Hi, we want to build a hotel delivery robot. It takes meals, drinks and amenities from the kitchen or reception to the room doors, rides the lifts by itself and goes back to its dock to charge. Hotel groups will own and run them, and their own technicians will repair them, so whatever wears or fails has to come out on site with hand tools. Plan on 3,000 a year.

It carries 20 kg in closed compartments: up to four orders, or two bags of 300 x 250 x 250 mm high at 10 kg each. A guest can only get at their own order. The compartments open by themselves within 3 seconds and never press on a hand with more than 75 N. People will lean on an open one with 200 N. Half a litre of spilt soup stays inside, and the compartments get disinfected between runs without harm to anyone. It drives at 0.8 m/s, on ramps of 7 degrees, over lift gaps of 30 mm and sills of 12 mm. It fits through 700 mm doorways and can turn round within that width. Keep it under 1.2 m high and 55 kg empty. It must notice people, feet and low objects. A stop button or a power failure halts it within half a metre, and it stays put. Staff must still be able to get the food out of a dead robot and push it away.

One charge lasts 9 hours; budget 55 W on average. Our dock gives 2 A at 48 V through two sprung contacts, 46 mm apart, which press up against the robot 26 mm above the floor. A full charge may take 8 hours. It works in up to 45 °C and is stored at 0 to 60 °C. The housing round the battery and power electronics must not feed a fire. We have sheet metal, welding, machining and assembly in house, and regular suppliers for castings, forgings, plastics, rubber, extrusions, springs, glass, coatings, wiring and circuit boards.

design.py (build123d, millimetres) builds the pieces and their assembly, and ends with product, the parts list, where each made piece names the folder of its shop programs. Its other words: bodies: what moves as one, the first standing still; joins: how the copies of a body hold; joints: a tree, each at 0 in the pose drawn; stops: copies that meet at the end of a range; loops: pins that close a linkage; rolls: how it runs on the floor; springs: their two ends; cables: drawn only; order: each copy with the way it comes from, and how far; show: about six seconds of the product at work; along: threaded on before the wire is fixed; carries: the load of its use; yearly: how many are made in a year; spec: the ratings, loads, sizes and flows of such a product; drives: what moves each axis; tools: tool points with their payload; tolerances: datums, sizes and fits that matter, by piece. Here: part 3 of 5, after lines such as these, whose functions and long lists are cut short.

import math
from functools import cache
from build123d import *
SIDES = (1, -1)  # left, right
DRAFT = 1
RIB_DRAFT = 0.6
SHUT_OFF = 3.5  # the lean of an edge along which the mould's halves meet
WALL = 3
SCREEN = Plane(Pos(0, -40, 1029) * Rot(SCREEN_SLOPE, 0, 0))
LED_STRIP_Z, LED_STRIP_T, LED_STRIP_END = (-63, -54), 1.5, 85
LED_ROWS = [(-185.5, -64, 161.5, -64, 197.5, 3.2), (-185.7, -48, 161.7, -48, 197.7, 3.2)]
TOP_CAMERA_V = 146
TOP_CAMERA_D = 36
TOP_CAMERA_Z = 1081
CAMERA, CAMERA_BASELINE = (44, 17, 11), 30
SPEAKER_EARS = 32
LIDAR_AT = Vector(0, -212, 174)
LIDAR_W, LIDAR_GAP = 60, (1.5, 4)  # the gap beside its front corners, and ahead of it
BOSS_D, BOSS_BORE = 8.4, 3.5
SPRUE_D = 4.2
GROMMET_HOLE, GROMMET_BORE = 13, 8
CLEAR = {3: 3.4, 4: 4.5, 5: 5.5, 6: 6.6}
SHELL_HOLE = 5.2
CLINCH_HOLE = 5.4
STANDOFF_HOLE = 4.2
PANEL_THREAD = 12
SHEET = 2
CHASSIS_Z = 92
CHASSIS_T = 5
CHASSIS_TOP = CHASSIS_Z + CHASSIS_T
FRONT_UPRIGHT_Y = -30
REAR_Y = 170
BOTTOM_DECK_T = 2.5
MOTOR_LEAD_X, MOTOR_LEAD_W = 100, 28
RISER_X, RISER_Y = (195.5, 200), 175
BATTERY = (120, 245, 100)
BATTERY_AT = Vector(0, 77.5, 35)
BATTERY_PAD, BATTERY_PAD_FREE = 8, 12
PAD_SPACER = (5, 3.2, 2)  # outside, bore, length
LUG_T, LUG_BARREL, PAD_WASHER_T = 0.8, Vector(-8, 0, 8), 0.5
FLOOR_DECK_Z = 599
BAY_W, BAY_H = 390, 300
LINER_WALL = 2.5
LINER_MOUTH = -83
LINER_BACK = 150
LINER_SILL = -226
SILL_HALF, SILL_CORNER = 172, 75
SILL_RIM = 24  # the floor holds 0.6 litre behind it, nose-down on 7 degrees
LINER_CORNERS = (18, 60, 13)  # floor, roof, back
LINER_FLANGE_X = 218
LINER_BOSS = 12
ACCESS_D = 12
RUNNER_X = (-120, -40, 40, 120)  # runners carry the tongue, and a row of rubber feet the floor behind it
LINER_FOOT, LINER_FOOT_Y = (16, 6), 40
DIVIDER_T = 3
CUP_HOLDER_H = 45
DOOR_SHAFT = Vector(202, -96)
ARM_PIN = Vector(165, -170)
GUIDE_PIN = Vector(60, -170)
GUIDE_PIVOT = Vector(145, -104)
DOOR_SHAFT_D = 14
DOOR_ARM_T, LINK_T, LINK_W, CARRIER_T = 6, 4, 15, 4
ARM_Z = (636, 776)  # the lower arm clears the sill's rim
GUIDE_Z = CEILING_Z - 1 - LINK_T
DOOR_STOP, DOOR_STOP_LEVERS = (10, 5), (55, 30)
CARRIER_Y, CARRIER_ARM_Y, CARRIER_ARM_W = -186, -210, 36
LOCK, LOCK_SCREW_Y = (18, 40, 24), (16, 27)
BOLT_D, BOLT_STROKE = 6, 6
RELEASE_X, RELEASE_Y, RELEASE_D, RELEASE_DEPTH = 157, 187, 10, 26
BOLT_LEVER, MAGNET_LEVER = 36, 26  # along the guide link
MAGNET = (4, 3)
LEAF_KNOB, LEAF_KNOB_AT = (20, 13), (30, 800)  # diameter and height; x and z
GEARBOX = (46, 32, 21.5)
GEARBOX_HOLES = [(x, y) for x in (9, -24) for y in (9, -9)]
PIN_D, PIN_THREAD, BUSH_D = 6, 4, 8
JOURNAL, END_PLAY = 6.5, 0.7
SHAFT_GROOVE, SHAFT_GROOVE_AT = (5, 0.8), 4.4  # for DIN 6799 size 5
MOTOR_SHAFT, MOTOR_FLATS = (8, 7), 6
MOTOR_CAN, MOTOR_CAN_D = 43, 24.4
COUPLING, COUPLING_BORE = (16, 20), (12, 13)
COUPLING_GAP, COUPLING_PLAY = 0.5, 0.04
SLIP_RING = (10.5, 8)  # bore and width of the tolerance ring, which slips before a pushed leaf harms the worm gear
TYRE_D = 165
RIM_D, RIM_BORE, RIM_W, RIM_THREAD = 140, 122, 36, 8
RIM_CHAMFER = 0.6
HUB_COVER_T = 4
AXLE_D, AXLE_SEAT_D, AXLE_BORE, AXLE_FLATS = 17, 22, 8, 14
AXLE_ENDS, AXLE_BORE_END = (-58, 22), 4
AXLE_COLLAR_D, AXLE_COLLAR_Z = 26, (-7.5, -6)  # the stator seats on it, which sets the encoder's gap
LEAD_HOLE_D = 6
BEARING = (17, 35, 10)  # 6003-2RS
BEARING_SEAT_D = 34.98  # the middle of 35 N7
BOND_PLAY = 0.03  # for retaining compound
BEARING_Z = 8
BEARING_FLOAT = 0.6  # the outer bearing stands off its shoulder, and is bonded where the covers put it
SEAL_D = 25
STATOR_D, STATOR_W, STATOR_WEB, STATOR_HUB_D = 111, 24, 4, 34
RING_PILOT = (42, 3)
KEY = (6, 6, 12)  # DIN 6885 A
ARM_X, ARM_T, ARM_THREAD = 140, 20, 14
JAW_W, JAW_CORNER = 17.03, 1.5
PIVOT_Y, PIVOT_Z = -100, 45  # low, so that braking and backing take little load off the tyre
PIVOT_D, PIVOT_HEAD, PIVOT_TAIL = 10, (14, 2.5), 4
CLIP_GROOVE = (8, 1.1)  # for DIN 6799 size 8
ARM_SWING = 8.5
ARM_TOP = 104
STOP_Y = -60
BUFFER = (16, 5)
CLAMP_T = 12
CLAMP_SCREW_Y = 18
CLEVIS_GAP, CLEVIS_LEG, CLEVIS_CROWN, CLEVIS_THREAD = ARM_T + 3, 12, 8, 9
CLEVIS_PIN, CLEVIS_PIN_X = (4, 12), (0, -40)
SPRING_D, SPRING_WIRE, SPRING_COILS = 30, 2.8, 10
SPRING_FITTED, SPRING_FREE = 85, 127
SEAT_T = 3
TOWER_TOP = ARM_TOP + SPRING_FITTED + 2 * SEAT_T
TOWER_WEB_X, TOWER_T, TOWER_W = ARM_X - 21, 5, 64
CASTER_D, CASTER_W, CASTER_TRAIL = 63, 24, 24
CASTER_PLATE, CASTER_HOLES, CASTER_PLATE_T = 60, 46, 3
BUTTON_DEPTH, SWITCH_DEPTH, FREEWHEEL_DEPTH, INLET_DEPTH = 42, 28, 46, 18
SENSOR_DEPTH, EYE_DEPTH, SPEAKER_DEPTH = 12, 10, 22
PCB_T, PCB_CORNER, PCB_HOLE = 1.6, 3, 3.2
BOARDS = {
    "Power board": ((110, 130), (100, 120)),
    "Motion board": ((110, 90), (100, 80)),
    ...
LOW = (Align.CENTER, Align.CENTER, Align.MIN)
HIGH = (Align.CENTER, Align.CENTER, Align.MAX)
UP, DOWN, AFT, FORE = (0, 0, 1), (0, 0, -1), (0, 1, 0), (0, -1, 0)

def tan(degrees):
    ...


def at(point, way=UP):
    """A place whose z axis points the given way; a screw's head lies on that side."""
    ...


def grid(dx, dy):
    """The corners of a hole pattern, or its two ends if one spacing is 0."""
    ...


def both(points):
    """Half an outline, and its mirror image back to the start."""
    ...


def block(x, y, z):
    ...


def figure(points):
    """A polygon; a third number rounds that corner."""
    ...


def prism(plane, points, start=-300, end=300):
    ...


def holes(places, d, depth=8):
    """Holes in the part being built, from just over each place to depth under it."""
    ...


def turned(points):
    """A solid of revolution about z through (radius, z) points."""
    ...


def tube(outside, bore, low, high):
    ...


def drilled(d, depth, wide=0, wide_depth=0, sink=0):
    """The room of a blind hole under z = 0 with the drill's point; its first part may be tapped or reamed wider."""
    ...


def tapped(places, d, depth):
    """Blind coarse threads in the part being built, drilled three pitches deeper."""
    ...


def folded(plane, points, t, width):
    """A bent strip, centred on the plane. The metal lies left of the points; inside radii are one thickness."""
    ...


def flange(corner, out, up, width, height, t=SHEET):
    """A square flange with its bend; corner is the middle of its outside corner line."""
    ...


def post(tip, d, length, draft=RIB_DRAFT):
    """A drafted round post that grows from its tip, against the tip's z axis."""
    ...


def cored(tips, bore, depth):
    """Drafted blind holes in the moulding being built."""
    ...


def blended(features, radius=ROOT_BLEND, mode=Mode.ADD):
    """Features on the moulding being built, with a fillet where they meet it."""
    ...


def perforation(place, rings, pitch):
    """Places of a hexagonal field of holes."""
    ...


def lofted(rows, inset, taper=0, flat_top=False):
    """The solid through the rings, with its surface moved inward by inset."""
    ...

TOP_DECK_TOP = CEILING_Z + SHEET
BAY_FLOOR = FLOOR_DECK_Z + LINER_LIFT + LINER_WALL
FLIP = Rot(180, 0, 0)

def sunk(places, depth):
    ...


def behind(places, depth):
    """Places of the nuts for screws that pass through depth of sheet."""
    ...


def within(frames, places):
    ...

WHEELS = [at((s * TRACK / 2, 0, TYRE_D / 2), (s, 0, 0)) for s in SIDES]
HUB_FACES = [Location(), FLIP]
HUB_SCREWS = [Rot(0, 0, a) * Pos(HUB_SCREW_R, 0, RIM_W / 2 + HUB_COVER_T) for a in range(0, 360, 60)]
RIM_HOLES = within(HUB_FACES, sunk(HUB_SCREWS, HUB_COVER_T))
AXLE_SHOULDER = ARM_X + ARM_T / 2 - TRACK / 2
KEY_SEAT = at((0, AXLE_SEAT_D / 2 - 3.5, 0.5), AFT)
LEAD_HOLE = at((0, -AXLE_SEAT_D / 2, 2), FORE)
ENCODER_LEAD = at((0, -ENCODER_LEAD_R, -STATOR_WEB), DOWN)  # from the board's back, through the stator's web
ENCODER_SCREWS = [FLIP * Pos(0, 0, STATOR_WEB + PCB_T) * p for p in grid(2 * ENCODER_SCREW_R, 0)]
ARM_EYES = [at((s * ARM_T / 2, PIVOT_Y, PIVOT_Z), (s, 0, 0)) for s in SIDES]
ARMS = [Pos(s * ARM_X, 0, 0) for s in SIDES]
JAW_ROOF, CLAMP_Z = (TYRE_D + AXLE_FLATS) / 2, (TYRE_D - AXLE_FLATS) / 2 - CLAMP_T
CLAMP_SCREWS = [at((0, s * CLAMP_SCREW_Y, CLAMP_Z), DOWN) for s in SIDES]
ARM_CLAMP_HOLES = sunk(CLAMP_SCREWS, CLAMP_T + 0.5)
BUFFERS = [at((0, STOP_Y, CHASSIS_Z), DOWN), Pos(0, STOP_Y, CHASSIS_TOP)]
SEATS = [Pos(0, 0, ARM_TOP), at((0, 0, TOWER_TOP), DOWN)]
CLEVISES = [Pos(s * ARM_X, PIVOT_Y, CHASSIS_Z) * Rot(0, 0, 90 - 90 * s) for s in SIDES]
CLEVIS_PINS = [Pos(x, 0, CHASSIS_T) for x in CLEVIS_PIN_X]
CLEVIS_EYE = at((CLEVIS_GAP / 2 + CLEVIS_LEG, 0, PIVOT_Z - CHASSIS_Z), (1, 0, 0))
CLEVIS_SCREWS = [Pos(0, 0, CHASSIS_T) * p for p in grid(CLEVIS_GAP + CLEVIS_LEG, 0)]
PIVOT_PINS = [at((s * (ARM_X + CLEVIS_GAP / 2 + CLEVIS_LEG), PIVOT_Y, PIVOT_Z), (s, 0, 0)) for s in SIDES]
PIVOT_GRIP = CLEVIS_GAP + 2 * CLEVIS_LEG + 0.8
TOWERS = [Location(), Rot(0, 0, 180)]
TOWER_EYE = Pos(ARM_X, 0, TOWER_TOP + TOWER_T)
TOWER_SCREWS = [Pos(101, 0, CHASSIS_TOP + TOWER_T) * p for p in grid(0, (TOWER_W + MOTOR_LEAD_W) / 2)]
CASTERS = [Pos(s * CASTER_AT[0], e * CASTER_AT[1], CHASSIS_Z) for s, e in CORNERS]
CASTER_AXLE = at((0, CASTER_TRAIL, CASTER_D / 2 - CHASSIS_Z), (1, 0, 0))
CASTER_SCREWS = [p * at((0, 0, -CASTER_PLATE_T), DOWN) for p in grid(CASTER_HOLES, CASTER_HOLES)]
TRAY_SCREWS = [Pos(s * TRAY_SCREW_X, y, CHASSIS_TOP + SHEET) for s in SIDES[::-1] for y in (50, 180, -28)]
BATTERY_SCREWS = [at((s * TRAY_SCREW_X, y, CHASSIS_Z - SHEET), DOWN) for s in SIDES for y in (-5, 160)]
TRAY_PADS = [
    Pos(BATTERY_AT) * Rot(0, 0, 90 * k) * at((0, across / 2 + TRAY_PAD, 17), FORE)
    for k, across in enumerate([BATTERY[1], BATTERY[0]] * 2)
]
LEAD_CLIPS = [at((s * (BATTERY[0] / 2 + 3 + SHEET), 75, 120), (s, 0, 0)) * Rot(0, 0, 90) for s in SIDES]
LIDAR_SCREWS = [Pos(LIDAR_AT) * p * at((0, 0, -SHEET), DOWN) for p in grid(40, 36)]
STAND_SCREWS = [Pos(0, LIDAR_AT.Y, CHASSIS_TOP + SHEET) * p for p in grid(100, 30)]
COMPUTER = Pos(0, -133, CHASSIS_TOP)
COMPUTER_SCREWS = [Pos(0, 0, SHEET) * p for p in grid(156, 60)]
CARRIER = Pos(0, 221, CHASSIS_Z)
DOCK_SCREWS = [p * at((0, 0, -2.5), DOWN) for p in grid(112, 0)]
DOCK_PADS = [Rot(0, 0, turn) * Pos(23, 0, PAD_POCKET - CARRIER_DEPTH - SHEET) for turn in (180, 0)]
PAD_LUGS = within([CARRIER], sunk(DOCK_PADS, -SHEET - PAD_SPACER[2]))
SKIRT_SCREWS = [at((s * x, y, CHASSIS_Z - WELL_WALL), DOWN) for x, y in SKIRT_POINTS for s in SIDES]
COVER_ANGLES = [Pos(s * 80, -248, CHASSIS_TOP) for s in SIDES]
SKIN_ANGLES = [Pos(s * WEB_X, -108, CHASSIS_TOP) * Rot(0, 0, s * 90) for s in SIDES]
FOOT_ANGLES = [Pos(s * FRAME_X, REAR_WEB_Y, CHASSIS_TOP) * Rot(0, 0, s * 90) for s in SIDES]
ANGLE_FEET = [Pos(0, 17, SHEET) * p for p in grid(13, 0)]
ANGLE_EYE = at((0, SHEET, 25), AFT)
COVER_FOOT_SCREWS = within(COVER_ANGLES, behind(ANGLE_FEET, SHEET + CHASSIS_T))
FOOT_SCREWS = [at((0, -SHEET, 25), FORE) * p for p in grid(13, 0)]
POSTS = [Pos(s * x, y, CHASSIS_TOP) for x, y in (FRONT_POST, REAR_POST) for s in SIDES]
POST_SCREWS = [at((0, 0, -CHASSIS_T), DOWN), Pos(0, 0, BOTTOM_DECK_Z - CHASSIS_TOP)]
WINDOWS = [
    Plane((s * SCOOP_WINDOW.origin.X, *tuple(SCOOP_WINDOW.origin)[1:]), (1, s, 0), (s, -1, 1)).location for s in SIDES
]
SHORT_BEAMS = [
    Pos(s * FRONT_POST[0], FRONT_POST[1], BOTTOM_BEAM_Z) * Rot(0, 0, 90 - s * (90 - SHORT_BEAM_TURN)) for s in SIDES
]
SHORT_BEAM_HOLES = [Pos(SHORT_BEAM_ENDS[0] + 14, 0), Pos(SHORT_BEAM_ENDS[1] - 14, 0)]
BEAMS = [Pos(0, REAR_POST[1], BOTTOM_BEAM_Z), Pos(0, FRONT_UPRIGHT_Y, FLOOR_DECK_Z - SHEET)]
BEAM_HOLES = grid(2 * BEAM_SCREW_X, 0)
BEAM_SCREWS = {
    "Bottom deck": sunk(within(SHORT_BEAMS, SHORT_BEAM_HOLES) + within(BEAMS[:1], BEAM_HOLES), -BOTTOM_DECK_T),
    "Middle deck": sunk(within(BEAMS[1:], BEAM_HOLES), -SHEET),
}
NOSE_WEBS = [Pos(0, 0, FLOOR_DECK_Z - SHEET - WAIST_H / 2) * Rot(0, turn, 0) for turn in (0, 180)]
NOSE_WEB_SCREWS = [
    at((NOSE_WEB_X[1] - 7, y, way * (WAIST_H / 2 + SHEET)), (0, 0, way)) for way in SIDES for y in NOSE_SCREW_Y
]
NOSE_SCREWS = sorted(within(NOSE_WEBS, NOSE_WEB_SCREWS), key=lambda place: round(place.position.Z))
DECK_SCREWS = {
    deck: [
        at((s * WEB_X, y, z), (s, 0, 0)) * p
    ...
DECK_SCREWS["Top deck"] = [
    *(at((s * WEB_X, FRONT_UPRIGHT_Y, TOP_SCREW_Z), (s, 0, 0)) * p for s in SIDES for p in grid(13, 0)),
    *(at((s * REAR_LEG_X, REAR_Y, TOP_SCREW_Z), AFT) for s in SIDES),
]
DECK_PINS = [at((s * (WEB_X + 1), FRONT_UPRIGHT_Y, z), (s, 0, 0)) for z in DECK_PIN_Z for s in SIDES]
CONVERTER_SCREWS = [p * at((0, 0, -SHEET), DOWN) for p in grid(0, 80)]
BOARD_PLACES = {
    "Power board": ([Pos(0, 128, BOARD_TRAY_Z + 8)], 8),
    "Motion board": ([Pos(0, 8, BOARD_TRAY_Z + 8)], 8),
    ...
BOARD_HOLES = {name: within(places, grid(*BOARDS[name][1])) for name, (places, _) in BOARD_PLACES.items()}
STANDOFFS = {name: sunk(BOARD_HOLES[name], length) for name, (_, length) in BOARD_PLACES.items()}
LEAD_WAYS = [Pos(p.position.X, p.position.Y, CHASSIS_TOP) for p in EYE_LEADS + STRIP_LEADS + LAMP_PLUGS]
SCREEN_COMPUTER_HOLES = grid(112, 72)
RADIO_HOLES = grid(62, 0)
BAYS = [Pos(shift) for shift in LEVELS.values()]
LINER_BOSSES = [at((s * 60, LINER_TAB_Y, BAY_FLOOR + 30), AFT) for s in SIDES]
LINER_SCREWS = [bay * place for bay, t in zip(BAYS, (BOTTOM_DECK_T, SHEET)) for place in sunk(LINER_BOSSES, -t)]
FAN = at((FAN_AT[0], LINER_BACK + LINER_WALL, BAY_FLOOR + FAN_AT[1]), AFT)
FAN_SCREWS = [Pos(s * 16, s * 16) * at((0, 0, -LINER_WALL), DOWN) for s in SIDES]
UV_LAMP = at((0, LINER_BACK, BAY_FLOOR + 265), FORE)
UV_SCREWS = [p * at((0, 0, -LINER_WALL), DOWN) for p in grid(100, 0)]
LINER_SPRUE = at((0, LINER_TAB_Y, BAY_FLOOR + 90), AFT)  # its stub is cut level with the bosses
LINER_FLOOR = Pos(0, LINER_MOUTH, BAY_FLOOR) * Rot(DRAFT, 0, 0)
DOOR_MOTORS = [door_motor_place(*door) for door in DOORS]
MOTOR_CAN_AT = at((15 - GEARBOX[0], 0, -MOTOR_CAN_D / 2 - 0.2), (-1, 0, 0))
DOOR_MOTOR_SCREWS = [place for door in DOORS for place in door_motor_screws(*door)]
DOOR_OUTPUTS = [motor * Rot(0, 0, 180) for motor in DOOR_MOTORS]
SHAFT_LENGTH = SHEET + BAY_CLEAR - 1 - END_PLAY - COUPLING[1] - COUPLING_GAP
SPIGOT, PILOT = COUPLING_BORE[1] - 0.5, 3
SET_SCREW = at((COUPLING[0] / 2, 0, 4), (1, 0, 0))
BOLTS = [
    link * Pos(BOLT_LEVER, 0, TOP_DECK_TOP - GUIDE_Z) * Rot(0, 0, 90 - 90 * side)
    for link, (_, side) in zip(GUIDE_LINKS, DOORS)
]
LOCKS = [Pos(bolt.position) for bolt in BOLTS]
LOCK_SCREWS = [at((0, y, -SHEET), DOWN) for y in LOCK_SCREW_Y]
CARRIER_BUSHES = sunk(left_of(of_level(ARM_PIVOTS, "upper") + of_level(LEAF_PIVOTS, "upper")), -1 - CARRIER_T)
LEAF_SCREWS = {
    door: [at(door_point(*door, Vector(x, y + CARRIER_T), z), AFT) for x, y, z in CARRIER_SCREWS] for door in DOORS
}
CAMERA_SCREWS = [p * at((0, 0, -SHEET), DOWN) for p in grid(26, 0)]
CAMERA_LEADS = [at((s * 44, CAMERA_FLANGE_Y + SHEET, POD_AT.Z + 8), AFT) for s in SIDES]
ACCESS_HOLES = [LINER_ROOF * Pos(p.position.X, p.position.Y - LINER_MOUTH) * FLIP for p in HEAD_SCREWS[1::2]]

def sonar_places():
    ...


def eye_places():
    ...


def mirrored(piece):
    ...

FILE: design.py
# ======== Bays


def bay_form(grow):
    """The room of a bay, grown by part of the liner's wall and run on past its mouth."""
    start = LINER_SILL - 60
    grow_at_start = grow + (LINER_MOUTH - start) * tan(DRAFT)
    half, low, high = BAY_W / 2 + grow_at_start, BAY_FLOOR - grow_at_start, BAY_FLOOR + BAY_H + grow_at_start
    with BuildPart() as room:
        with BuildSketch(Plane(at((0, start, 0), AFT))):
            corners = [(-low, LINER_CORNERS[0] + grow_at_start), (-high, LINER_CORNERS[1] + grow_at_start)]
            add(figure([(half, *corners[1]), (half, *corners[0]), (-half, *corners[0]), (-half, *corners[1])]))
        extrude(amount=LINER_BACK + grow - start, taper=DRAFT)
        fillet(room.faces().sort_by(Axis.Y)[-1].edges(), LINER_CORNERS[2] + grow)
    return room.part


def sill_edge(inset=0):
    """Half the outline of the tongue ahead of the liner's mouth, moved inward."""
    nose = SILL_HALF - (LINER_MOUTH - LINER_SILL) * tan(SHUT_OFF)
    return [(nose - inset, LINER_SILL + inset, SILL_CORNER - inset), (SILL_HALF - inset, LINER_MOUTH + 2 + inset)]


def liner_sill():
    return prism(Plane.XY, both(sill_edge()), FLOOR_DECK_Z - 60, BAY_FLOOR + 5)


def liner_region():
    return block((-300, 300), (LINER_MOUTH, 250), (500, 1000)) + liner_sill()


def liner_flange(low, high):
    """The flange round the mouth, with the fillet that joins it to the walls."""
    edge = [(LINER_FLANGE_X, low + 0.5, 4), (LINER_FLANGE_X, high - 60), (LINER_FLANGE_X - 4, high + 0.5, 2)]
    with BuildPart() as rim:
        add(bay_form(LINER_WALL))
        blended(block((-300, 300), (LINER_MOUTH, LINER_MOUTH + LINER_WALL), (500, 1000)), LINER_WALL / 2)
        add(prism(Plane.XZ, both(edge), -LINER_MOUTH - 2 * LINER_WALL, -LINER_MOUTH), mode=Mode.INTERSECT)
    return rim.part


def make_bay_liner(access=True):
    low, high = BAY_FLOOR - LINER_WALL, BAY_FLOOR + BAY_H + LINER_WALL
    mid, root, tip = bay_form(LINER_WALL / 2), LINER_BACK + 1, LINER_BACK - 100
    groove, lean = DIVIDER_T / 2 + 0.3, 100 * tan(RIB_DRAFT)
    rail = prism(
        Plane.XY,
        [(groove, root), (groove + lean, tip), (groove + lean + 1.1, tip), (groove + 2 * lean + 1.1, root)],
        low,
        high,
    )
    lower = [(tip, low), (root, low), (root, low + 240), (root - 12, low + 238), (root - 12, low + 18), (tip, low + 11)]
    upper = [(tip, high), (tip, high - 11), (root, high - 16), (root, high)]
    rails = [rail & prism(Plane.YZ, side) & mid for side in (lower, upper)]
    runner = prism(Plane.XY, both([(2, LINER_SILL - 2), (0.6, LINER_MOUTH - 2)]), FLOOR_DECK_Z, BAY_FLOOR + 4)
    with BuildPart() as liner:
        add(bay_form(LINER_WALL))
        blended([Pos(x, 0) * runner for x in RUNNER_X], LINER_WALL / 4)
        add(liner_region(), mode=Mode.INTERSECT)
        add(liner_flange(low, high))
        add(bay_form(0), mode=Mode.SUBTRACT)
        blended([*rails, *(r.mirror(Plane.YZ) for r in rails)], LINER_WALL / 4)
        blended([post(p, BOSS_D, LINER_BOSS + 1) for p in LINER_BOSSES])
        cored(LINER_BOSSES, BOSS_BORE, LINER_BOSS)
        blended(post(LINER_SPRUE, SPRUE_D, LINER_BOSS + 1, 2 * DRAFT))
        holes(perforation(FAN, 2, 7), 4.5)  # fresh air comes in here, and leaves round the doors
        holes(within([FAN], FAN_SCREWS), CLEAR[4])
        holes(within([UV_LAMP], UV_SCREWS), CLEAR[3])
        holes([UV_LAMP], 8)
        if access:
            holes(ACCESS_HOLES, ACCESS_D)
    return liner.part


def make_sill_rim():
    """Cemented round the tongue and into both corners of the mouth, it makes a tray of the bay's floor."""
    wing = BAY_W / 2 + 5
    sides = [[nose, (*root, r), (wing, root[1])] for (nose, root), r in ((sill_edge(0.5), 1), (sill_edge(3.5), 4))]
    with BuildPart() as rim:
        with BuildSketch(Plane.XY.offset(SILL_RIM)), Locations((0, -LINER_MOUTH)):
            add(figure(both(sides[0] + sides[1][::-1])))
        extrude(amount=-SILL_RIM - 1)
        draft(rim.faces().filter_by(Axis.Z, reverse=True), Plane.XY.offset(SILL_RIM), -DRAFT)
        add(LINER_FLOOR.inverse() * bay_form(0), mode=Mode.INTERSECT)
    return rim.part


def make_divider():
    """Drawn on the bay's sloping floor, from the liner's mouth. It slides out over the sill's rim, and tilts free."""
    back, front, step = LINER_BACK - LINER_MOUTH - 1, LINER_SILL - LINER_MOUTH + 18, SILL_RIM + 1
    top = [BAY_H - 1 - y * tan(2 * DRAFT) for y in (back - 14, front + 30)]
    outline = [
        (front, step, 4), (-30, step, 4), (-20, 0, 4), (back, 0, 15), (back + 4, 240, 4), (back - 14, 240, 4),
        (back - 14, top[0], 4), (front + 30, top[1], 20), (front, 120, 200),
    ]
    with BuildPart() as divider:
        with BuildSketch(Plane.YZ):
            add(figure(outline))
        extrude(amount=DIVIDER_T / 2, both=True)
    return divider.part


def cup_block(inset, low=0):
    with BuildPart() as form:
        with BuildSketch(Plane.XY.offset(low)):
            RectangleRounded(100 - 2 * inset, 180 - 2 * inset, 16 - inset)
        extrude(amount=CUP_HOLDER_H - inset - low, taper=3)
        fillet(form.faces().sort_by(Axis.Z)[-1].edges(), 5 - inset)
    return form.part


def make_cup_holder():
    with BuildPart() as holder:
        add(cup_block(0))
        add(cup_block(LINER_WALL, -1), mode=Mode.SUBTRACT)
        holes([Pos(0, 0, CUP_HOLDER_H) * p for p in grid(0, 84)], 72)
    return holder.part


# ======== Door gear


def door_shaft_ends():
    """Each from its tip to the bar: the spigot with the slip ring's seat and its pilot, and the journal."""
    r, seat, pilot, journal = DOOR_SHAFT_D / 2, SLIP_RING[0] / 2, (COUPLING_BORE[0] - 0.1) / 2, (PIN_D - 0.05) / 2
    spigot = [(seat - 0.6, -SPIGOT), (seat, 0.6 - SPIGOT), (seat, -PILOT), (pilot, -PILOT), (pilot, 0)]
    end = [(journal - 0.6, JOURNAL), (journal, JOURNAL - 0.6), (journal, 0), (r - 0.5, 0), (r, -0.5)]
    return [*spigot, (r - 0.2, 0), (r, 0.2)], [(radius, SHAFT_LENGTH + z) for radius, z in end]


def make_door_shaft():
    spigot, journal = door_shaft_ends()
    groove = SHAFT_LENGTH + SHAFT_GROOVE_AT
    with BuildPart() as shaft:
        add(turned([(0, -SPIGOT), *spigot, *journal[::-1], (0, SHAFT_LENGTH + JOURNAL)]))
        add(tube(PIN_D, SHAFT_GROOVE[0], groove, groove + SHAFT_GROOVE[1]), mode=Mode.SUBTRACT)
    return shaft.part


def make_door_coupling(thread=True):
    """The motor's two flats drive it, and it drives the door shaft by the slip ring."""
    (d, length), (bore, depth) = COUPLING, COUPLING_BORE
    outside = [(0, 0), (d / 2 - 0.7, 0), (d / 2 - 0.2, 0.4), (d / 2, 0.4), (d / 2, length)]
    inside = [(bore / 2 + 0.5, length), (bore / 2 + 0.2, length - 0.3), (bore / 2, length - 0.3)]
    with BuildPart() as coupling:
        add(turned([*outside, *inside, (bore / 2, length - depth), (0, length - depth)]))
        add(flatted_shaft(0, length, COUPLING_PLAY), mode=Mode.SUBTRACT)
        if thread:
            holes([SET_SCREW], 3, d / 2)
    return coupling.part


def make_door_arm():
    length = (ARM_PIN - DOOR_SHAFT).length
    with BuildPart() as arm:
        with BuildSketch():
            Circle(11)
            SlotCenterPoint((length / 2, 0), (length, 0), 14)
            Circle(DOOR_SHAFT_D / 2 + 0.1, mode=Mode.SUBTRACT)
        extrude(amount=DOOR_ARM_T)
        holes([Pos(length, 0, DOOR_ARM_T)], 4)
    return arm.part


def make_guide_link():
    length = (GUIDE_PIN - GUIDE_PIVOT).length
    with BuildPart() as link:
        with BuildSketch():
            SlotCenterPoint((length / 2, 0), (length, 0), LINK_W)
        extrude(amount=LINK_T)
        holes([Pos(x, 0, LINK_T) for x in (0, length)], 4)
        holes([Pos(BOLT_LEVER, 0, LINK_T)], BOLT_D + 1)
        holes([Pos(MAGNET_LEVER, 0, LINK_T)], MAGNET[0] + 0.2)
    return link.part

@cache
def make_left_door_carrier():
    """Two bushed lugs rest on the arms and one lies under the guide link; a joggled arm holds the leaf's corner."""
    narrow, wide, seats = 11, 15, [z + DOOR_ARM_T + 1 for z in ARM_Z]
    lugs = [(ARM_PIN.X, seats[0], DOWN, narrow), (ARM_PIN.X, seats[1] + CARRIER_T, UP, narrow)]
    lugs.append((GUIDE_PIN.X, GUIDE_Z - 1, UP, wide))
    low, mid, high = lugs[0][1] + 10, lugs[1][1] - 10, lugs[2][1] - 10
    outer, inner, neck = ARM_PIN.X + narrow, GUIDE_PIN.X - wide, GUIDE_PIN.X + wide
    arm = [(25, CARRIER_ARM_Y), (85, CARRIER_ARM_Y), (115, CARRIER_Y), (135, CARRIER_Y)]
    web = [(124, low), (outer, low), (outer, mid), (146, mid, 4), (neck, 885, 10), (neck, high), (inner, high)]
    web += [(inner, 800, 10), (124, 700, 20)]
    with BuildPart() as carrier:
        with BuildSketch(Plane.XZ.offset(-CARRIER_Y)):
            add(figure(web))
        extrude(amount=-CARRIER_T)
        add(folded(Plane.XY.offset(low + CARRIER_ARM_W / 2), arm, CARRIER_T, CARRIER_ARM_W))
        for x, z, way, half in lugs:
            add(flange((x, CARRIER_Y, z), way, AFT, 2 * half, ARM_PIN.Y - CARRIER_Y + 9, CARRIER_T))
        holes(CARRIER_BUSHES, BUSH_D)
        holes(LEAF_SCREWS["upper", 1], SHELL_HOLE)
    return carrier.part


def make_right_door_carrier():
    return mirrored(make_left_door_carrier())


def flatted_shaft(start, end, play=0):
    with BuildPart() as shaft:
        with BuildSketch(Plane.XY.offset(start)):
            Circle(MOTOR_SHAFT[0] / 2 + play)
            Rectangle(MOTOR_FLATS + 2 * play, 2 * MOTOR_SHAFT[0], mode=Mode.INTERSECT)
        extrude(amount=end - start)
    return shaft.part


def make_door_gearmotor():
    length, width, height = GEARBOX
    with BuildPart() as motor:
        with BuildSketch():
            with Locations((15 - length / 2, 0)):
                RectangleRounded(length, width, 4)
        extrude(amount=-height)
        with Locations(MOTOR_CAN_AT):
            Cylinder(MOTOR_CAN_D / 2, 31, align=LOW)
            Cylinder(11, MOTOR_CAN, align=LOW)
        holes([Pos(x, y) for x, y in GEARBOX_HOLES], 3, 7)
        add(motor_journal(0.05), mode=Mode.SUBTRACT)
    return motor.part


def motor_journal(play=0):
    r, wheel, end = MOTOR_SHAFT[0] / 2 + play, 8 + play, 2 - GEARBOX[2] - play
    disc = [(r, play - 9), (wheel, play - 9), (wheel, -14 - play), (r, -14 - play)]
    return turned([(0, 0), (r, 0), *disc, (r, end), (0, end)])


def make_door_motor_output():
    with BuildPart() as shaft:
        add(flatted_shaft(0, MOTOR_SHAFT[1]))
        chamfer(shaft.faces().sort_by(Axis.Z)[-1].edges(), 0.6)
        Cylinder(MOTOR_SHAFT[0] / 2, COUPLING_GAP, align=LOW)
        add(motor_journal())
    return shaft.part


def bolt_form(play=0, stroke=0):
    """The lock's bolt with its collar, thrown; with play and stroke, the room that it moves in."""
    r, tip, top = BOLT_D / 2 + play, GUIDE_Z - TOP_DECK_TOP - 1, 15 + stroke + play
    collar = [(r, 8), (r + 2, 8), (r + 2, 10 + stroke), (r, 10 + stroke)]
    return turned([(0, tip), (r - 1, tip), (r, tip + 1.5), *collar, (r, top), (0, top)])


def make_door_lock():
    """Its spring throws the bolt into the guide link. One contact reads the bolt, the other the link's magnet."""
    with BuildPart() as lock:
        with Locations((0, LOCK[1] / 2 - 8)):
            add(boxed(LOCK, 2))
        add(bolt_form(0.05, BOLT_STROKE), mode=Mode.SUBTRACT)
        holes(LOCK_SCREWS, 3)
    return lock.part


def make_lock_bolt():
    """Bevelled toward +y, so that a leaf which is pushed shut lifts it and is latched."""
    with BuildPart() as bolt:
        add(bolt_form())
        split(bisect_by=Plane((0, BOLT_D / 2, -SHEET - 0.5), z_dir=(0, -1, 1)))
    return bolt.part


# ======== Running gear


def axle_profile():
    """From the inner end: the long journal, the stator's collar and seat, and the short journal."""
    r, seat, (inner, outer) = (AXLE_D - BOND_PLAY) / 2, (AXLE_SEAT_D - BOND_PLAY) / 2, AXLE_ENDS
    (back, face), collar, end = AXLE_COLLAR_Z, AXLE_COLLAR_D / 2, BEARING_Z - BEARING_FLOAT
    profile = [(r - 0.8, inner), (r, inner + 0.8), (r, -BEARING_Z), (seat, -BEARING_Z), (seat, back)]
    profile += [(collar, back), (collar, face), (seat, face), (seat, end - 0.5), (seat - 0.5, end)]
    return profile + [(r, end), (r, outer - 0.8), (r - 0.8, outer)]


def make_wheel_axle():
    inner, outer = AXLE_ENDS
    with BuildPart() as axle:
        add(turned([(0, inner), *axle_profile(), (0, outer)]))
        add(drilled(AXLE_BORE, AXLE_BORE_END - inner).moved(at((0, 0, inner), DOWN)), mode=Mode.SUBTRACT)
        holes([LEAD_HOLE], LEAD_HOLE_D, AXLE_SEAT_D / 2)
        for s in SIDES:
            with Locations((0, s * (AXLE_FLATS / 2 + 2), inner)):
                Box(AXLE_D, 4, AXLE_SHOULDER - inner, align=LOW, mode=Mode.SUBTRACT)
        add(make_stator_key().moved(KEY_SEAT), mode=Mode.SUBTRACT)
    return axle.part


def make_stator_key():
    with BuildPart() as key:
        with BuildSketch():
            SlotOverall(KEY[2], KEY[0], rotation=90)
        extrude(amount=KEY[1])
    return key.part


@cache
def make_motor_stator():
    with BuildPart() as core:
        with BuildSketch():
            Circle(STATOR_D / 2)
            Circle(35, mode=Mode.SUBTRACT)
            with PolarLocations(0, 27):
                Polygon(
                    (40, -2),
                    (53, -3.5),
                    (53.5, -1),
                    (57, -1),
                    (57, 1),
                    (53.5, 1),
                    (53, 3.5),
                    (40, 2),
                    align=None,
                    mode=Mode.SUBTRACT,
                )
        extrude(amount=STATOR_W / 2, both=True)
        Cylinder(36, 2 * STATOR_WEB)
        with BuildSketch(Plane.XY.offset(AXLE_COLLAR_Z[1])):
            Circle(STATOR_HUB_D / 2)
        extrude(amount=BEARING_Z - 1 - AXLE_COLLAR_Z[1])
        Cylinder(AXLE_SEAT_D / 2, STATOR_W, mode=Mode.SUBTRACT)
        with Locations(KEY_SEAT):
            Box(KEY[0], STATOR_W, KEY[1] + 0.3, align=LOW, mode=Mode.SUBTRACT)
        with Locations(LEAD_HOLE * Pos(0, 0, -1)):
            Cylinder(LEAD_HOLE_D / 2, 20 + LEAD_HOLE_D / 2, align=LOW, mode=Mode.SUBTRACT)
        holes([ENCODER_LEAD], LEAD_HOLE_D - 1, 2 * STATOR_WEB)
        holes(sunk(ENCODER_SCREWS, PCB_T), 3, 2 * STATOR_WEB)
    return core.part


def make_motor_winding():
    with BuildPart() as coils:
        add(tube(104, 82, -STATOR_W / 2 - 3, STATOR_W / 2 + 3))
        fillet(coils.edges().filter_by(GeomType.CIRCLE), 2)
        add(make_motor_stator(), mode=Mode.SUBTRACT)
    return coils.part


def make_motor_rotor():
    with BuildPart() as magnets:
        add(tube(RIM_BORE - 0.1, STATOR_D + 1.2, -STATOR_W / 2, STATOR_W / 2))
        with PolarLocations(STATOR_D / 2 + 1.5, 30):
            Box(4, 1, STATOR_W, mode=Mode.SUBTRACT)
    return magnets.part


def make_wheel_rim():
    with BuildPart() as rim:
        add(tube(RIM_D, RIM_BORE, -RIM_W / 2, RIM_W / 2))
        chamfer(rim.edges().filter_by(GeomType.CIRCLE), RIM_CHAMFER)
        tapped(RIM_HOLES, 4, RIM_THREAD)
    return rim.part


def hub_cover_profile(stock=0):
    """Radius and height round the cover's section; the casting has stock on its bores, pilot, spigot and seat."""
    seat, face = RIM_W / 2, RIM_W / 2 + HUB_COVER_T
    bore, seal, spigot = BEARING_SEAT_D / 2, SEAL_D / 2, RIM_BORE / 2 - 0.02
    pilot, step = RING_PILOT[0] / 2, BEARING_Z + RING_PILOT[1]
    cast = [(spigot - 3, seat - 3), (spigot - 3.3, seat + 0.5, 2), (pilot + 1, seat + 0.5, 2.5), (pilot + 0.6, step)]
    edge = [(RIM_D / 2 - 0.7, face), (RIM_D / 2 - 0.5, seat)]
    if stock:
        outside = [
            (RIM_D / 2 - 0.48, seat - stock), (spigot + stock + 0.1, seat - stock, 0.6),
            (spigot + stock - 0.1, seat - 3),
        ]
        inside = [
            (pilot + stock - 0.1, BEARING_Z - stock), (bore - stock + 0.2, BEARING_Z - stock),
            (bore - stock - 0.3, seat - stock, 0.6), (seal - stock, seat - stock), (seal - stock - 0.3, face),
        ]
    else:
        outside = [(spigot, seat), (spigot, seat - 2.6), (spigot - 0.4, seat - 3)]
        inside = [(pilot, step), (pilot, BEARING_Z + 0.4), (pilot - 0.4, BEARING_Z)]
        inside += [(bore + 0.5, BEARING_Z), (bore, BEARING_Z + 0.5), (bore, seat), (seal, seat), (seal, face)]
    return edge + outside + cast + inside


def make_hub_cover():
    with BuildPart() as cover:
        add(turned(hub_cover_profile()))
        holes(HUB_SCREWS, CLEAR[4], HUB_COVER_T + 0.5)
    return cover.part


def make_tyre():
    """Cured on the primed rim."""
    bore, tread, half = RIM_D / 2, TYRE_D / 2, RIM_W / 2 - RIM_CHAMFER
    with BuildPart() as tyre:
        add(turned([(bore, -half), (tread, -half, 8), (tread, half, 8), (bore, half)]))
    return tyre.part


def make_suspension_arm(stock=0):
    lever, cos = STOP_Y + BUFFER[0] / 2 - PIVOT_Y, math.cos(math.radians(ARM_SWING))
    beam = PIVOT_Z + (CHASSIS_Z - BUFFER[1] - PIVOT_Z - lever * tan(ARM_SWING)) * cos
    finger = PIVOT_Z + (CHASSIS_TOP + BUFFER[1] - PIVOT_Z + lever * tan(ARM_SWING)) * cos
    eye, jaw, under, seat = 12, JAW_W / 2 - stock, CLAMP_Z + CLAMP_T + 0.5, JAW_ROOF - stock
    outline = [(PIVOT_Y - eye, PIVOT_Z - eye, 11), (PIVOT_Y + eye, PIVOT_Z - eye, 12), (-28, 62, 12), (-28, under, 2)]
    outline += [(-jaw, under), (-jaw, seat, JAW_CORNER - stock), (jaw, seat, JAW_CORNER - stock), (jaw, under)]
    outline += [(27, under, 2), (27, ARM_TOP, 6), (-20, ARM_TOP, 3), (-24, finger + 12, 6)]
    outline += [(STOP_Y - 10, finger + 12, 5), (STOP_Y - 10, finger, 2), (-40, finger, 4), (-40, beam, 4)]
    outline += [(STOP_Y - 4, beam, 10), (PIVOT_Y + 6, PIVOT_Z + eye, 10), (PIVOT_Y - eye, PIVOT_Z + eye, 11)]
    with BuildPart() as arm:
        with BuildSketch(Plane.YZ):
            add(figure(outline))
        extrude(amount=ARM_T / 2, both=True)
        holes([ARM_EYES[0]], PIVOT_D + 2, ARM_T)
        tapped(ARM_CLAMP_HOLES, 6, ARM_THREAD)
        holes(SEATS[:1], 5, ARM_TOP - seat)
    return arm.part


def make_axle_clamp():
    with BuildPart() as clamp:
        with BuildSketch(Plane.XY.offset(CLAMP_Z)):
            RectangleRounded(ARM_T, 2 * CLAMP_SCREW_Y + 16, 3)
        extrude(amount=CLAMP_T)
        holes(CLAMP_SCREWS, CLEAR[6], CLAMP_T)
    return clamp.part


def make_pivot_clevis():
    """Its crown runs on inboard as an ear for the second pin."""
    inner, outer, depth = CLEVIS_GAP / 2, CLEVIS_GAP / 2 + CLEVIS_LEG, CHASSIS_Z - PIVOT_Z + 11
    fork, end = both([(outer, -depth, 2), (inner, -depth, 2), (inner, -CLEVIS_CROWN, 2)]), CLEVIS_PIN_X[1] - 6
    with BuildPart() as clevis:
        with BuildSketch(Plane.XZ):
            add(figure([(outer, 0), *fork, (-outer, -CLEVIS_CROWN, 2), (end, -CLEVIS_CROWN, 2), (end, 0)]))
        extrude(amount=ARM_T / 2, both=True)
        holes([CLEVIS_EYE], PIVOT_D, 2 * outer)
        tapped(sunk(CLEVIS_SCREWS, CHASSIS_T), 6, CLEVIS_THREAD)
        holes(sunk(CLEVIS_PINS, CHASSIS_T), CLEVIS_PIN[0], CLEVIS_CROWN)
    return clevis.part


def pivot_pin_profile():
    r, end = (PIVOT_D - 0.05) / 2, -PIVOT_GRIP - PIVOT_TAIL
    return [(r - 0.8, end), (r, end + 0.8), (r, 0), (PIVOT_HEAD[0] / 2, 0)]


def make_pivot_pin():
    with BuildPart() as pin:
        add(turned([(0, -PIVOT_GRIP - PIVOT_TAIL), *pivot_pin_profile(), (0, 0)]))
        Cylinder(PIVOT_HEAD[0] / 2, PIVOT_HEAD[1], align=LOW)
        add(tube(PIVOT_D, CLIP_GROOVE[0], -PIVOT_GRIP - CLIP_GROOVE[1], -PIVOT_GRIP), mode=Mode.SUBTRACT)
    return pin.part


def make_spring_seat():
    r, rim, top = SPRING_D / 2 - SPRING_WIRE - 0.2, SPRING_D / 2 + 2, SEAT_T + 9
    with BuildPart() as seat:
        add(
            turned(
                [
                    (0, 0), (rim, 0), (rim - 0.1, SEAT_T), (r, SEAT_T), (r - 0.6, top), (r - 2.2, top),
                    (r - 2.5, SEAT_T, 1), (0, SEAT_T),
                ]
            )
        )
        holes([Pos(0, 0, SEAT_T)], CLEAR[5])
    return seat.part


def make_suspension_spring():
    with BuildPart() as spring:
        add(tube(SPRING_D, SPRING_D - 2 * SPRING_WIRE, 0, SPRING_FITTED))
    return spring.part


def make_spring_tower():
    section = [(86, CHASSIS_TOP), (TOWER_WEB_X, CHASSIS_TOP), (TOWER_WEB_X, TOWER_TOP), (ARM_X + 18, TOWER_TOP)]
    with BuildPart() as tower:
        add(folded(Plane.XZ, section, TOWER_T, TOWER_W))
        fillet(tower.edges().filter_by(Axis.Z).group_by(Axis.X)[-1], 16)
        with BuildSketch(Plane.YZ), Locations((0, CHASSIS_TOP)):
            RectangleRounded(MOTOR_LEAD_W, 44, 6)
        extrude(amount=ARM_X, mode=Mode.SUBTRACT)
        holes(TOWER_SCREWS, CLEAR[5] + 0.5)
        holes([TOWER_EYE], 5)
    return tower.part


def make_caster_plate():
    with BuildPart() as plate:
        with BuildSketch():
            RectangleRounded(CASTER_PLATE, CASTER_PLATE, 7)
        extrude(amount=-CASTER_PLATE_T)
        add(turned([(0, -1), (22, -1), (22, -7), (6, -7), (6, -11.2), (10, -11.2), (10, -14), (0, -14)]))
        holes(CASTER_SCREWS, CLEAR[5] + 0.5)
    return plate.part


def make_caster_fork():
    y, z = CASTER_TRAIL, CASTER_AXLE.position.Z
    leg = [(-17, -9), (y - 7, z - 9, 8), (y + 10, z - 9, 8), (19, -9)]
    with BuildPart() as fork:
        add(tube(50, 12.1, -11.1, -7.05))
        for x in (-CASTER_W / 2 - 2.7, CASTER_W / 2 + 0.2):
            add(prism(Plane.YZ, leg, x, x + 2.5))
        with Locations(CASTER_AXLE):
            Cylinder(4, CASTER_W + 10)
    return fork.part


def make_caster_wheel():
    r, half = CASTER_D / 2, CASTER_W / 2
    side = [(4.05, half), (11, half), (12, half - 5), (21, half - 5), (22, half), (r, half, 6)]
    with BuildPart() as wheel:
        add(turned([*side, *((p[0], -p[1], *p[2:]) for p in reversed(side))]))
    return wheel.part


# ======== Boards and bought units


def bare_board(name):
    size, spacing = BOARDS[name]
    with BuildPart() as board:
        with BuildSketch():
            RectangleRounded(*size, PCB_CORNER)
            with Locations(*grid(*spacing)):
                Circle(PCB_HOLE / 2, mode=Mode.SUBTRACT)
        extrude(amount=PCB_T)
    return board.part


def make_power_board():
    return bare_board("Power board")


def make_motion_board():
    return bare_board("Motion board")


def make_wheel_driver_board():
    return bare_board("Wheel driver board")


def make_door_board():
    return bare_board("Door board")


def make_lamp_board():
    return bare_board("Lamp board")


def boxed(size, corner, screws=()):
    """A bought unit in a plain case that stands on z = 0, with M3 holes for its screws."""
    with BuildPart() as case:
        with BuildSketch():
            RectangleRounded(size[0], size[1], corner)
        extrude(amount=size[2])
        if screws:
            holes(screws, 3)
    return case.part


def make_lidar():
    with BuildPart() as lidar:
        add(boxed((LIDAR_W, LIDAR_W, 40), 4, within([Pos(-LIDAR_AT)], LIDAR_SCREWS)))
        add(turned([(0, 40), (27, 40), (27, 44), (24, 45), (26, 60), (26, 65, 2), (0, 65)]))
    return lidar.part


def make_navigation_computer():
    with BuildPart() as computer:
        add(boxed((170, 80, SHEET), 5))
        add(boxed((140, 90, 44), 4))
        with Locations((0, 0, 44)), GridLocations(9, 0, 14, 1):
            Box(5, 90, 16, mode=Mode.SUBTRACT)
        holes(COMPUTER_SCREWS, CLEAR[4])
    return computer.part


def bought_board(size, mounts, module):
    with BuildPart() as board:
        add(boxed((*size, PCB_T), PCB_CORNER))
        add(boxed(module, 1))
        holes(sunk(mounts, -PCB_T), PCB_HOLE)
    return board.part


def make_stereo_camera():
    with BuildPart() as camera:
        add(boxed((*CAMERA[:2], CAMERA[2] - 1), 8, CAMERA_SCREWS))
        with Locations((0, 0, CAMERA[2])), GridLocations(CAMERA_BASELINE / 2, 0, 3, 1):
            Cylinder(4, 1, align=HIGH)
    return camera.part


def make_ceiling_camera():
    with BuildPart() as camera:
        with Locations(SCREEN.location * Pos(0, TOP_CAMERA_V, -36)):
            Cylinder(TOP_CAMERA_D / 2, 50, align=LOW)
        split(bisect_by=Plane.XY.offset(TOP_CAMERA_Z), keep=Keep.BOTTOM)
    return camera.part


def make_band_led_strip():
    with BuildPart() as strip:
        add(lofted(LED_ROWS, -LED_STRIP_T) & block((-300, 300), (LED_STRIP_END, 300), LED_STRIP_Z))
        add(lofted(LED_ROWS, 0), mode=Mode.SUBTRACT)
    return strip.part


def make_speaker():
    with BuildPart() as speaker:
        with BuildSketch():
            SlotCenterToCenter(2 * SPEAKER_EARS, 11)
        extrude(amount=SHEET)
        add(turned([(0, 0), (25, 0), (25, 3), (16, 11), (16, SPEAKER_DEPTH), (0, SPEAKER_DEPTH)]))
        add(turned([(0, -1), (23, -1), (8, 7), (0, 5)]), mode=Mode.SUBTRACT)
        holes(sunk(grid(2 * SPEAKER_EARS, 0), -SHEET), CLEAR[4])
    return speaker.part


def make_bay_fan():
    with BuildPart() as fan:
        add(boxed((40, 40, 10), 3))
        add(tube(38, 18, 0, 10), mode=Mode.SUBTRACT)
        with Locations((0, 0, 5)), PolarLocations(14, 7):
            Box(11, 8, 1, rotation=(40, 0, 0))
        holes(sunk(grid(32, 32), -10), BOSS_BORE, 10)
    return fan.part


def make_cable_clip():
    with BuildPart() as clip:
        Box(12, 14, 9, align=LOW)
        with BuildSketch(Plane.XZ), Locations((0, RISER_Y - REAR_Y)):
            SlotOverall(10, 5)
        extrude(amount=7, both=True, mode=Mode.SUBTRACT)
        with Locations((0, 0, 9)):
            Box(2, 14, 4, mode=Mode.SUBTRACT)
    return clip.part


def round_sensor(d, depth):
    return turned([(0, 0), (d / 2, 0, 1), (d / 2, -depth), (0, -depth)])


def panel_unit(d, depth, head):
    """A round unit for a panel hole; its bezel bears on z = 0 and its nut runs on the barrel."""
    return turned(
        [(0, -depth), (d / 2 - 1, -depth), (d / 2 - 1, -PANEL_THREAD), (d / 2, -PANEL_THREAD), (d / 2, 0), *head]
    )


def make_stop_button():
    return panel_unit(22, BUTTON_DEPTH, [(15, 0), (15, 7), (9, 8), (9, 13), (15, 14), (15, 26, 5), (0, 27)])


def make_main_switch():
    return panel_unit(20, SWITCH_DEPTH, [(12, 0), (12, 2), (8, 3), (8, 5), (0, 5)])


def make_freewheel_switch():
    return panel_unit(16, FREEWHEEL_DEPTH, [(10, 0), (10, 2), (7, 3), (7, 14, 2), (0, 14)])


def make_release_knob():
    return panel_unit(RELEASE_D, RELEASE_DEPTH, [(7, 0), (7, 3), (4, 3), (4, 16), (11, 18), (11, 25, 3), (0, 25)])


def make_leaf_knob():
    """Staff pull a dead robot's leaf open by it."""
    r, top = LEAF_KNOB[0] / 2, LEAF_KNOB[1]
    return turned([(0, 0), (r, 0), (r, 2), (r - 4, 4), (r - 4, 7), (r - 1, 9), (r - 1, top, 2), (0, top)])


def make_charge_socket():
    return panel_unit(16, INLET_DEPTH, [(10, 0), (10, 2), (8, 2), (8, 8), (6.5, 8), (6.5, 1), (0, 1)])


# ======== Standard parts


def keyed(body, flats, top, depth):
    with BuildPart() as screw:
        add(body)
        with BuildSketch(Plane.XY.offset(top)):
            RegularPolygon(flats / 2, 6, major_radius=False)
        extrude(amount=-depth, mode=Mode.SUBTRACT)
    return screw.part


def shank(d, length):
    tip = min(0.12 * d, 0.6)
    return [(0, -length), (d / 2 - tip, -length), (d / 2, tip - length), (d / 2, 0)]


@cache
def button_screw(d, length):
    head, flats = {3: (5.7, 2), 4: (7.6, 2.5), 5: (9.5, 3), 6: (10.5, 4)}[d]
    h = 0.55 * d
    dome = [(head / 2, 0), (head / 2, 0.15 * h), (0.45 * head, 0.4 * h), (0.62 * flats, h), (0, h)]
    return keyed(turned(shank(d, length) + dome), flats, h, 0.6 * h)


@cache
def cap_screw(d, length):
    head, flats = {6: (10, 5)}[d]
    return keyed(
        turned([*shank(d, length), (head / 2, 0), (head / 2, d - 0.5), (head / 2 - 0.5, d), (0, d)]), flats, d, 0.55 * d
    )


@cache
def tapping_screw(length):
    with BuildPart() as screw:
        add(
            turned([(0, -length), (0.4, -length), (2.1, 3.36 - length), (2.1, 0), (4, 0), (4, 2), (2.6, 3.5), (0, 3.5)])
        )
        with Locations((0, 0, 3.5)), PolarLocations(0, 2, angular_range=180):
            Box(4, 0.9, 1.9, align=HIGH, mode=Mode.SUBTRACT)
    return screw.part


def shoulder_screw(length):
    r, top = PIN_D / 2 - 0.02, length + 2.5
    return keyed(turned([*shank(4, PIN_THREAD), (r, 0), (r, length), (5, length), (5, top), (0, top)]), 3, top, 2)


def make_door_stop():
    r, height = DOOR_STOP[0] / 2, DOOR_STOP[1]
    return keyed(turned([*shank(4, PIN_THREAD), (r, 0), (r, height), (0, height)]), 3, height, 3)


def set_screw():
    return keyed(turned([*shank(3, 5), (0, 0)]), 1.5, 0, 1.9)


def hex_nut(d, flats, height):
    with BuildPart() as nut:
        with BuildSketch():
            RegularPolygon(flats / 2, 6, major_radius=False)
            Circle(d / 2, mode=Mode.SUBTRACT)
        extrude(amount=height)
    return nut.part


@cache
def clinch_nut():
    return turned([(2, -0.9), (CLINCH_HOLE / 2, -0.9), (CLINCH_HOLE / 2, 0), (3.95, 0), (3.95, 2), (2, 2)])


def flanged_bush(bore, rim, length):
    """Sold 0.08 over its H7 seat."""
    r, seat = bore / 2, bore / 2 + 1.04
    return turned([(r, 0), (rim / 2, 0), (rim / 2, 1), (seat, 1), (seat, length), (r, length)])


@cache
def grommet(bore=GROMMET_BORE, hole=GROMMET_HOLE, t=SHEET, lip=1.5):
    r, neck = bore / 2, hole / 2
    barb = [(r, lip), (neck + 0.2, lip), (neck + 1, 0), (neck, 0)]
    return turned([*barb, (neck, -t), (neck + 2, -t), (neck + 2, -t - lip), (r, -t - lip)])


def e_clip(groove, outside, t):
    with BuildPart() as clip:
        with BuildSketch():
            Circle(outside / 2)
            Circle(groove / 2, mode=Mode.SUBTRACT)
            Rectangle(outside, 7 / 8 * groove, align=(Align.MIN, Align.CENTER), mode=Mode.SUBTRACT)
        extrude(amount=t)
    return clip.part


def spring_pin(d, length):
    return tube(d, 0.6 * d, -length, 0)


def standoff(length):
    return tube(STANDOFF_HOLE, 3, 0, length)


# ======== Small bought parts


def disc(d, height):
    return turned([(0, 0), (d / 2, 0), (d / 2, height), (0, height)])


def make_wheel_encoder():
    with BuildPart() as board:
        add(tube(66, STATOR_HUB_D + 0.05, STATOR_WEB, STATOR_WEB + PCB_T))
        holes(within([FLIP], ENCODER_SCREWS), PCB_HOLE)
    return board.part


def make_encoder_ring():
    with BuildPart() as ring:
        add(tube(50, 37, BEARING_Z - 1.6, BEARING_Z))
        add(tube(50, RING_PILOT[0] + BOND_PLAY, BEARING_Z, BEARING_Z + RING_PILOT[1] - 0.5))
    return ring.part


def make_wheel_bearing_inner():
    return tube(22.8, BEARING[0], 0, BEARING[2])


def make_wheel_bearing_outer():
    return tube(BEARING[1], 23.2, 0, BEARING[2])


def make_axle_seal():
    return tube(SEAL_D + 0.2, AXLE_D - BOND_PLAY, RIM_W / 2 + 0.4, RIM_W / 2 + 3.4)


def make_lead_sleeve():
    return tube(LEAD_HOLE_D, LEAD_HOLE_D - 0.5, -8, -0.5)


def make_axle_bush():
    return turned([(3.7, -2), (6, -2), (6, 0), (AXLE_BORE / 2, 0), (AXLE_BORE / 2, 10), (3.7, 10)])


def make_battery():
    return boxed(BATTERY, 8)


def make_pad_stud():
    return turned([(r, -z) for r, z in [*shank(3, 10), (0, 0)]])


def make_pad_lug():
    with BuildPart() as lug:
        with BuildSketch():
            Circle(4)
            SlotCenterPoint((LUG_BARREL.X / 2, 0), (0, 0), 4.5)
            Circle(PAD_SPACER[1] / 2, mode=Mode.SUBTRACT)
        extrude(amount=LUG_T)
        with Locations(LUG_BARREL):
            Cylinder(2, LUG_BARREL.Z, align=HIGH)
    return lug.part


def make_infrared_sensor():
    return boxed((38, 13, SENSOR_DEPTH), 2)


def make_ultraviolet_lamp():
    return boxed((130, 18, 10), 4, UV_SCREWS)


def make_slip_ring():
    return tube(COUPLING_BORE[0] + 0.08, SLIP_RING[0] - 0.08, -SLIP_RING[1], 0)


def make_screen_computer():
    return bought_board((120, 80), SCREEN_COMPUTER_HOLES, (96, 56, 14))


def make_lift_radio():
    return bought_board((70, 30), RADIO_HOLES, (48, 24, 7))


def make_antenna():
    return boxed((70, 14, 1), 2)


def make_door_converter():
    return boxed((58, 96, 24), 4, CONVERTER_SCREWS)


def make_logic_converter():
    return boxed((58, 96, 24), 4, CONVERTER_SCREWS)


# ======== The places of every piece's copies

HOME = [Location()]
PLACES = {
    "Chassis plate": HOME,
    "Caster plate": CASTERS,
    "Caster fork": CASTERS,
    "Caster wheel": within(CASTERS, [CASTER_AXLE]),
    "Caster screw": within(CASTERS, CASTER_SCREWS),
    "Pivot clevis": CLEVISES,
    "Clevis screw": within(CLEVISES, CLEVIS_SCREWS),
    "Clevis pin": within(CLEVISES, CLEVIS_PINS),
    "Suspension arm": ARMS,
    "Arm bush": within(ARMS, behind(ARM_EYES, -1)),
    "Pivot pin": PIVOT_PINS,
    "Pivot clip": sunk(PIVOT_PINS, PIVOT_GRIP + 1.05),
    "Travel buffer": within(ARMS, BUFFERS),
    "Spring seat": within(ARMS, SEATS),
    "Seat screw": within(ARMS, sunk(SEATS, -SEAT_T)),
    "Suspension spring": within(ARMS, sunk(SEATS[:1], -SEAT_T)),
    "Spring tower": TOWERS,
    "Tower screw": within(TOWERS, TOWER_SCREWS),
    "Wheel axle": WHEELS,
    "Stator key": within(WHEELS, [KEY_SEAT]),
    "Motor stator": WHEELS,
    "Motor winding": WHEELS,
    "Motor rotor": WHEELS,
    "Wheel encoder": within(WHEELS, [FLIP]),
    "Encoder screw": within(WHEELS, ENCODER_SCREWS),
    "Encoder ring": within(WHEELS, [FLIP]),
    "Wheel bearing inner": within(WHEELS, sunk(HUB_FACES, -BEARING_Z)),
    "Wheel bearing outer": within(WHEELS, sunk(HUB_FACES, -BEARING_Z)),
    "Axle seal": within(WHEELS, HUB_FACES),
    "Wheel rim": WHEELS,
    "Hub cover": within(WHEELS, HUB_FACES),
    "Hub screw": within(WHEELS, within(HUB_FACES, HUB_SCREWS)),
    "Tyre": WHEELS,
    "Axle clamp": ARMS,
    "Clamp screw": within(ARMS, CLAMP_SCREWS),
    "Lead sleeve": within(WHEELS, [LEAD_HOLE]),
    "Axle bush": within(WHEELS, [Pos(0, 0, AXLE_ENDS[0])]),
    "Cable bush": behind(LEAD_WAYS, CHASSIS_T),
    "Battery tray": HOME,
    "Battery": [Pos(BATTERY_AT)],
    "Battery pad": [Pos(BATTERY_AT) * Pos(0, 0, BATTERY[2] + BATTERY_PAD - BATTERY_PAD_FREE)],
    "Tray pad": TRAY_PADS,
    "Battery screw": BATTERY_SCREWS,
    "Board tray": HOME,
    "Motor lead clip": LEAD_CLIPS,
    "Tray screw": TRAY_SCREWS,
    "Tray standoff": STANDOFFS["Power board"] + STANDOFFS["Motion board"],
    "Chassis standoff": STANDOFFS["Wheel driver board"] + STANDOFFS["Lamp board"],
    "Power board": BOARD_PLACES["Power board"][0],
    "Power board screw": sunk(BOARD_HOLES["Power board"], -PCB_T),
    "Motion board": BOARD_PLACES["Motion board"][0],
    "Motion board screw": sunk(BOARD_HOLES["Motion board"], -PCB_T),
    "Wheel driver board": BOARD_PLACES["Wheel driver board"][0],
    "Wheel driver board screw": sunk(BOARD_HOLES["Wheel driver board"], -PCB_T),
    "Lamp board": BOARD_PLACES["Lamp board"][0],
    "Lamp board screw": sunk(BOARD_HOLES["Lamp board"], -PCB_T),
    "Door board": BOARD_PLACES["Door board"][0],
    "Door board screw": sunk(BOARD_HOLES["Door board"], -PCB_T),
    "Navigation computer": [COMPUTER],
    "Computer screw": within([COMPUTER], COMPUTER_SCREWS),
    "Lidar stand": HOME,
    "Stand screw": STAND_SCREWS,
    "Lidar": [Pos(LIDAR_AT)],
    "Lidar screw": LIDAR_SCREWS,
    "Contact carrier": [CARRIER],
    "Carrier screw": within([CARRIER], DOCK_SCREWS),
    "Charge pad": within([CARRIER], DOCK_PADS),
    "Pad stud": within([CARRIER], DOCK_PADS),
    "Pad spacer": within([CARRIER], sunk(DOCK_PADS, -SHEET)),
    "Pad lug": PAD_LUGS,
    "Pad washer": sunk(PAD_LUGS, -LUG_T),
    "Pad nut": sunk(PAD_LUGS, -LUG_T - PAD_WASHER_T),
    "Skirt": HOME,
    "Front left lens": HOME,
    "Front right lens": HOME,
    "Rear left lens": HOME,
    "Rear right lens": HOME,
    "Touch strip": HOME,
    "Rear touch strip": HOME,
    "Left rub strip": HOME,
    "Right rub strip": HOME,
    "Dock eye": eye_places(),
    "Skirt screw": SKIRT_SCREWS,
    "Base cover": HOME,
    "Base window": WINDOWS,
    "Infrared sensor": behind(WINDOWS, WALL),
    "Ultrasonic sensor": sonar_places(),
    "Cover angle": COVER_ANGLES,
    "Cover angle nut": within(COVER_ANGLES, ANGLE_FEET),
    "Cover screw": within(COVER_ANGLES, [ANGLE_EYE]),
    "Cover foot screw": COVER_FOOT_SCREWS,
    "Skin angle": SKIN_ANGLES,
    "Upright angle": FOOT_ANGLES,
    "Upright angle nut": within(FOOT_ANGLES, behind(FOOT_SCREWS, 2 * SHEET)),
    "Angle screw": within(SKIN_ANGLES + FOOT_ANGLES, ANGLE_FEET),
    "Left rear upright": HOME,
    "Right rear upright": HOME,
    "Upright screw": within(FOOT_ANGLES, FOOT_SCREWS),
    "Front upright": [Location(), Pos(0, 2 * FRONT_UPRIGHT_Y) * Rot(0, 0, 180)],

    "Deck post": POSTS,
    "Short deck beam": SHORT_BEAMS,
    "Deck beam": BEAMS,
    "Beam nut": behind(within(SHORT_BEAMS, SHORT_BEAM_HOLES) + within(BEAMS, BEAM_HOLES), SHEET),
    "Beam screw": [place for places in BEAM_SCREWS.values() for place in places],
    "Post foot screw": within(POSTS, POST_SCREWS[:1]),
    "Post top screw": within(POSTS, POST_SCREWS[1:]),
    "Bottom deck": HOME,
    "Bottom deck nut": behind(DECK_SCREWS["Bottom deck"], SHEET + BOTTOM_DECK_T),
    "Bottom deck screw": DECK_SCREWS["Bottom deck"],
    "Motor deck": HOME,
    "Motor deck nut": behind(DECK_SCREWS["Motor deck"], 2 * SHEET),
    "Motor deck screw": DECK_SCREWS["Motor deck"],
    "Nose web": NOSE_WEBS,
    "Nose web nut": within(NOSE_WEBS, behind(NOSE_WEB_SCREWS, 2 * SHEET)),
    "Nose web screw": NOSE_SCREWS,
    "Middle deck": HOME,
    "Middle deck nut": behind(DECK_SCREWS["Middle deck"], 2 * SHEET),
    "Middle deck screw": DECK_SCREWS["Middle deck"],
    "Top deck": HOME,
    "Top deck nut": behind(DECK_SCREWS["Top deck"], 2 * SHEET),
    "Top deck screw": DECK_SCREWS["Top deck"],
    "Bulkhead seal": HOME,
    "Bulkhead grommet": CAMERA_LEADS,
    "Deck pin": DECK_PINS,
    "Liner foot": within(BAYS, [Pos(x, LINER_FOOT_Y, FLOOR_DECK_Z) for x in RUNNER_X]),
    "Bay liner": BAYS,
    "Sill rim": within(BAYS, [LINER_FLOOR]),
    "Liner screw": LINER_SCREWS,
    "Blind grommet": within(BAYS, behind(ACCESS_HOLES, LINER_WALL)),
    "Divider": within(BAYS, [LINER_FLOOR]),
    "Cup holder": [BAYS[0] * LINER_FLOOR * Pos(100, 110)],
    "Bay fan": within(BAYS, [FAN]),
    "Fan screw": within(BAYS, within([FAN], FAN_SCREWS)),
    "Ultraviolet lamp": within(BAYS, [UV_LAMP]),
    "Ultraviolet lamp screw": within(BAYS, within([UV_LAMP], UV_SCREWS)),
    "Door gearmotor": DOOR_MOTORS,
    "Door motor output": DOOR_OUTPUTS,
    "Door motor screw": DOOR_MOTOR_SCREWS,
    "Door lock": LOCKS,
    "Lock bolt": BOLTS,
    "Lock screw": within(LOCKS, LOCK_SCREWS),
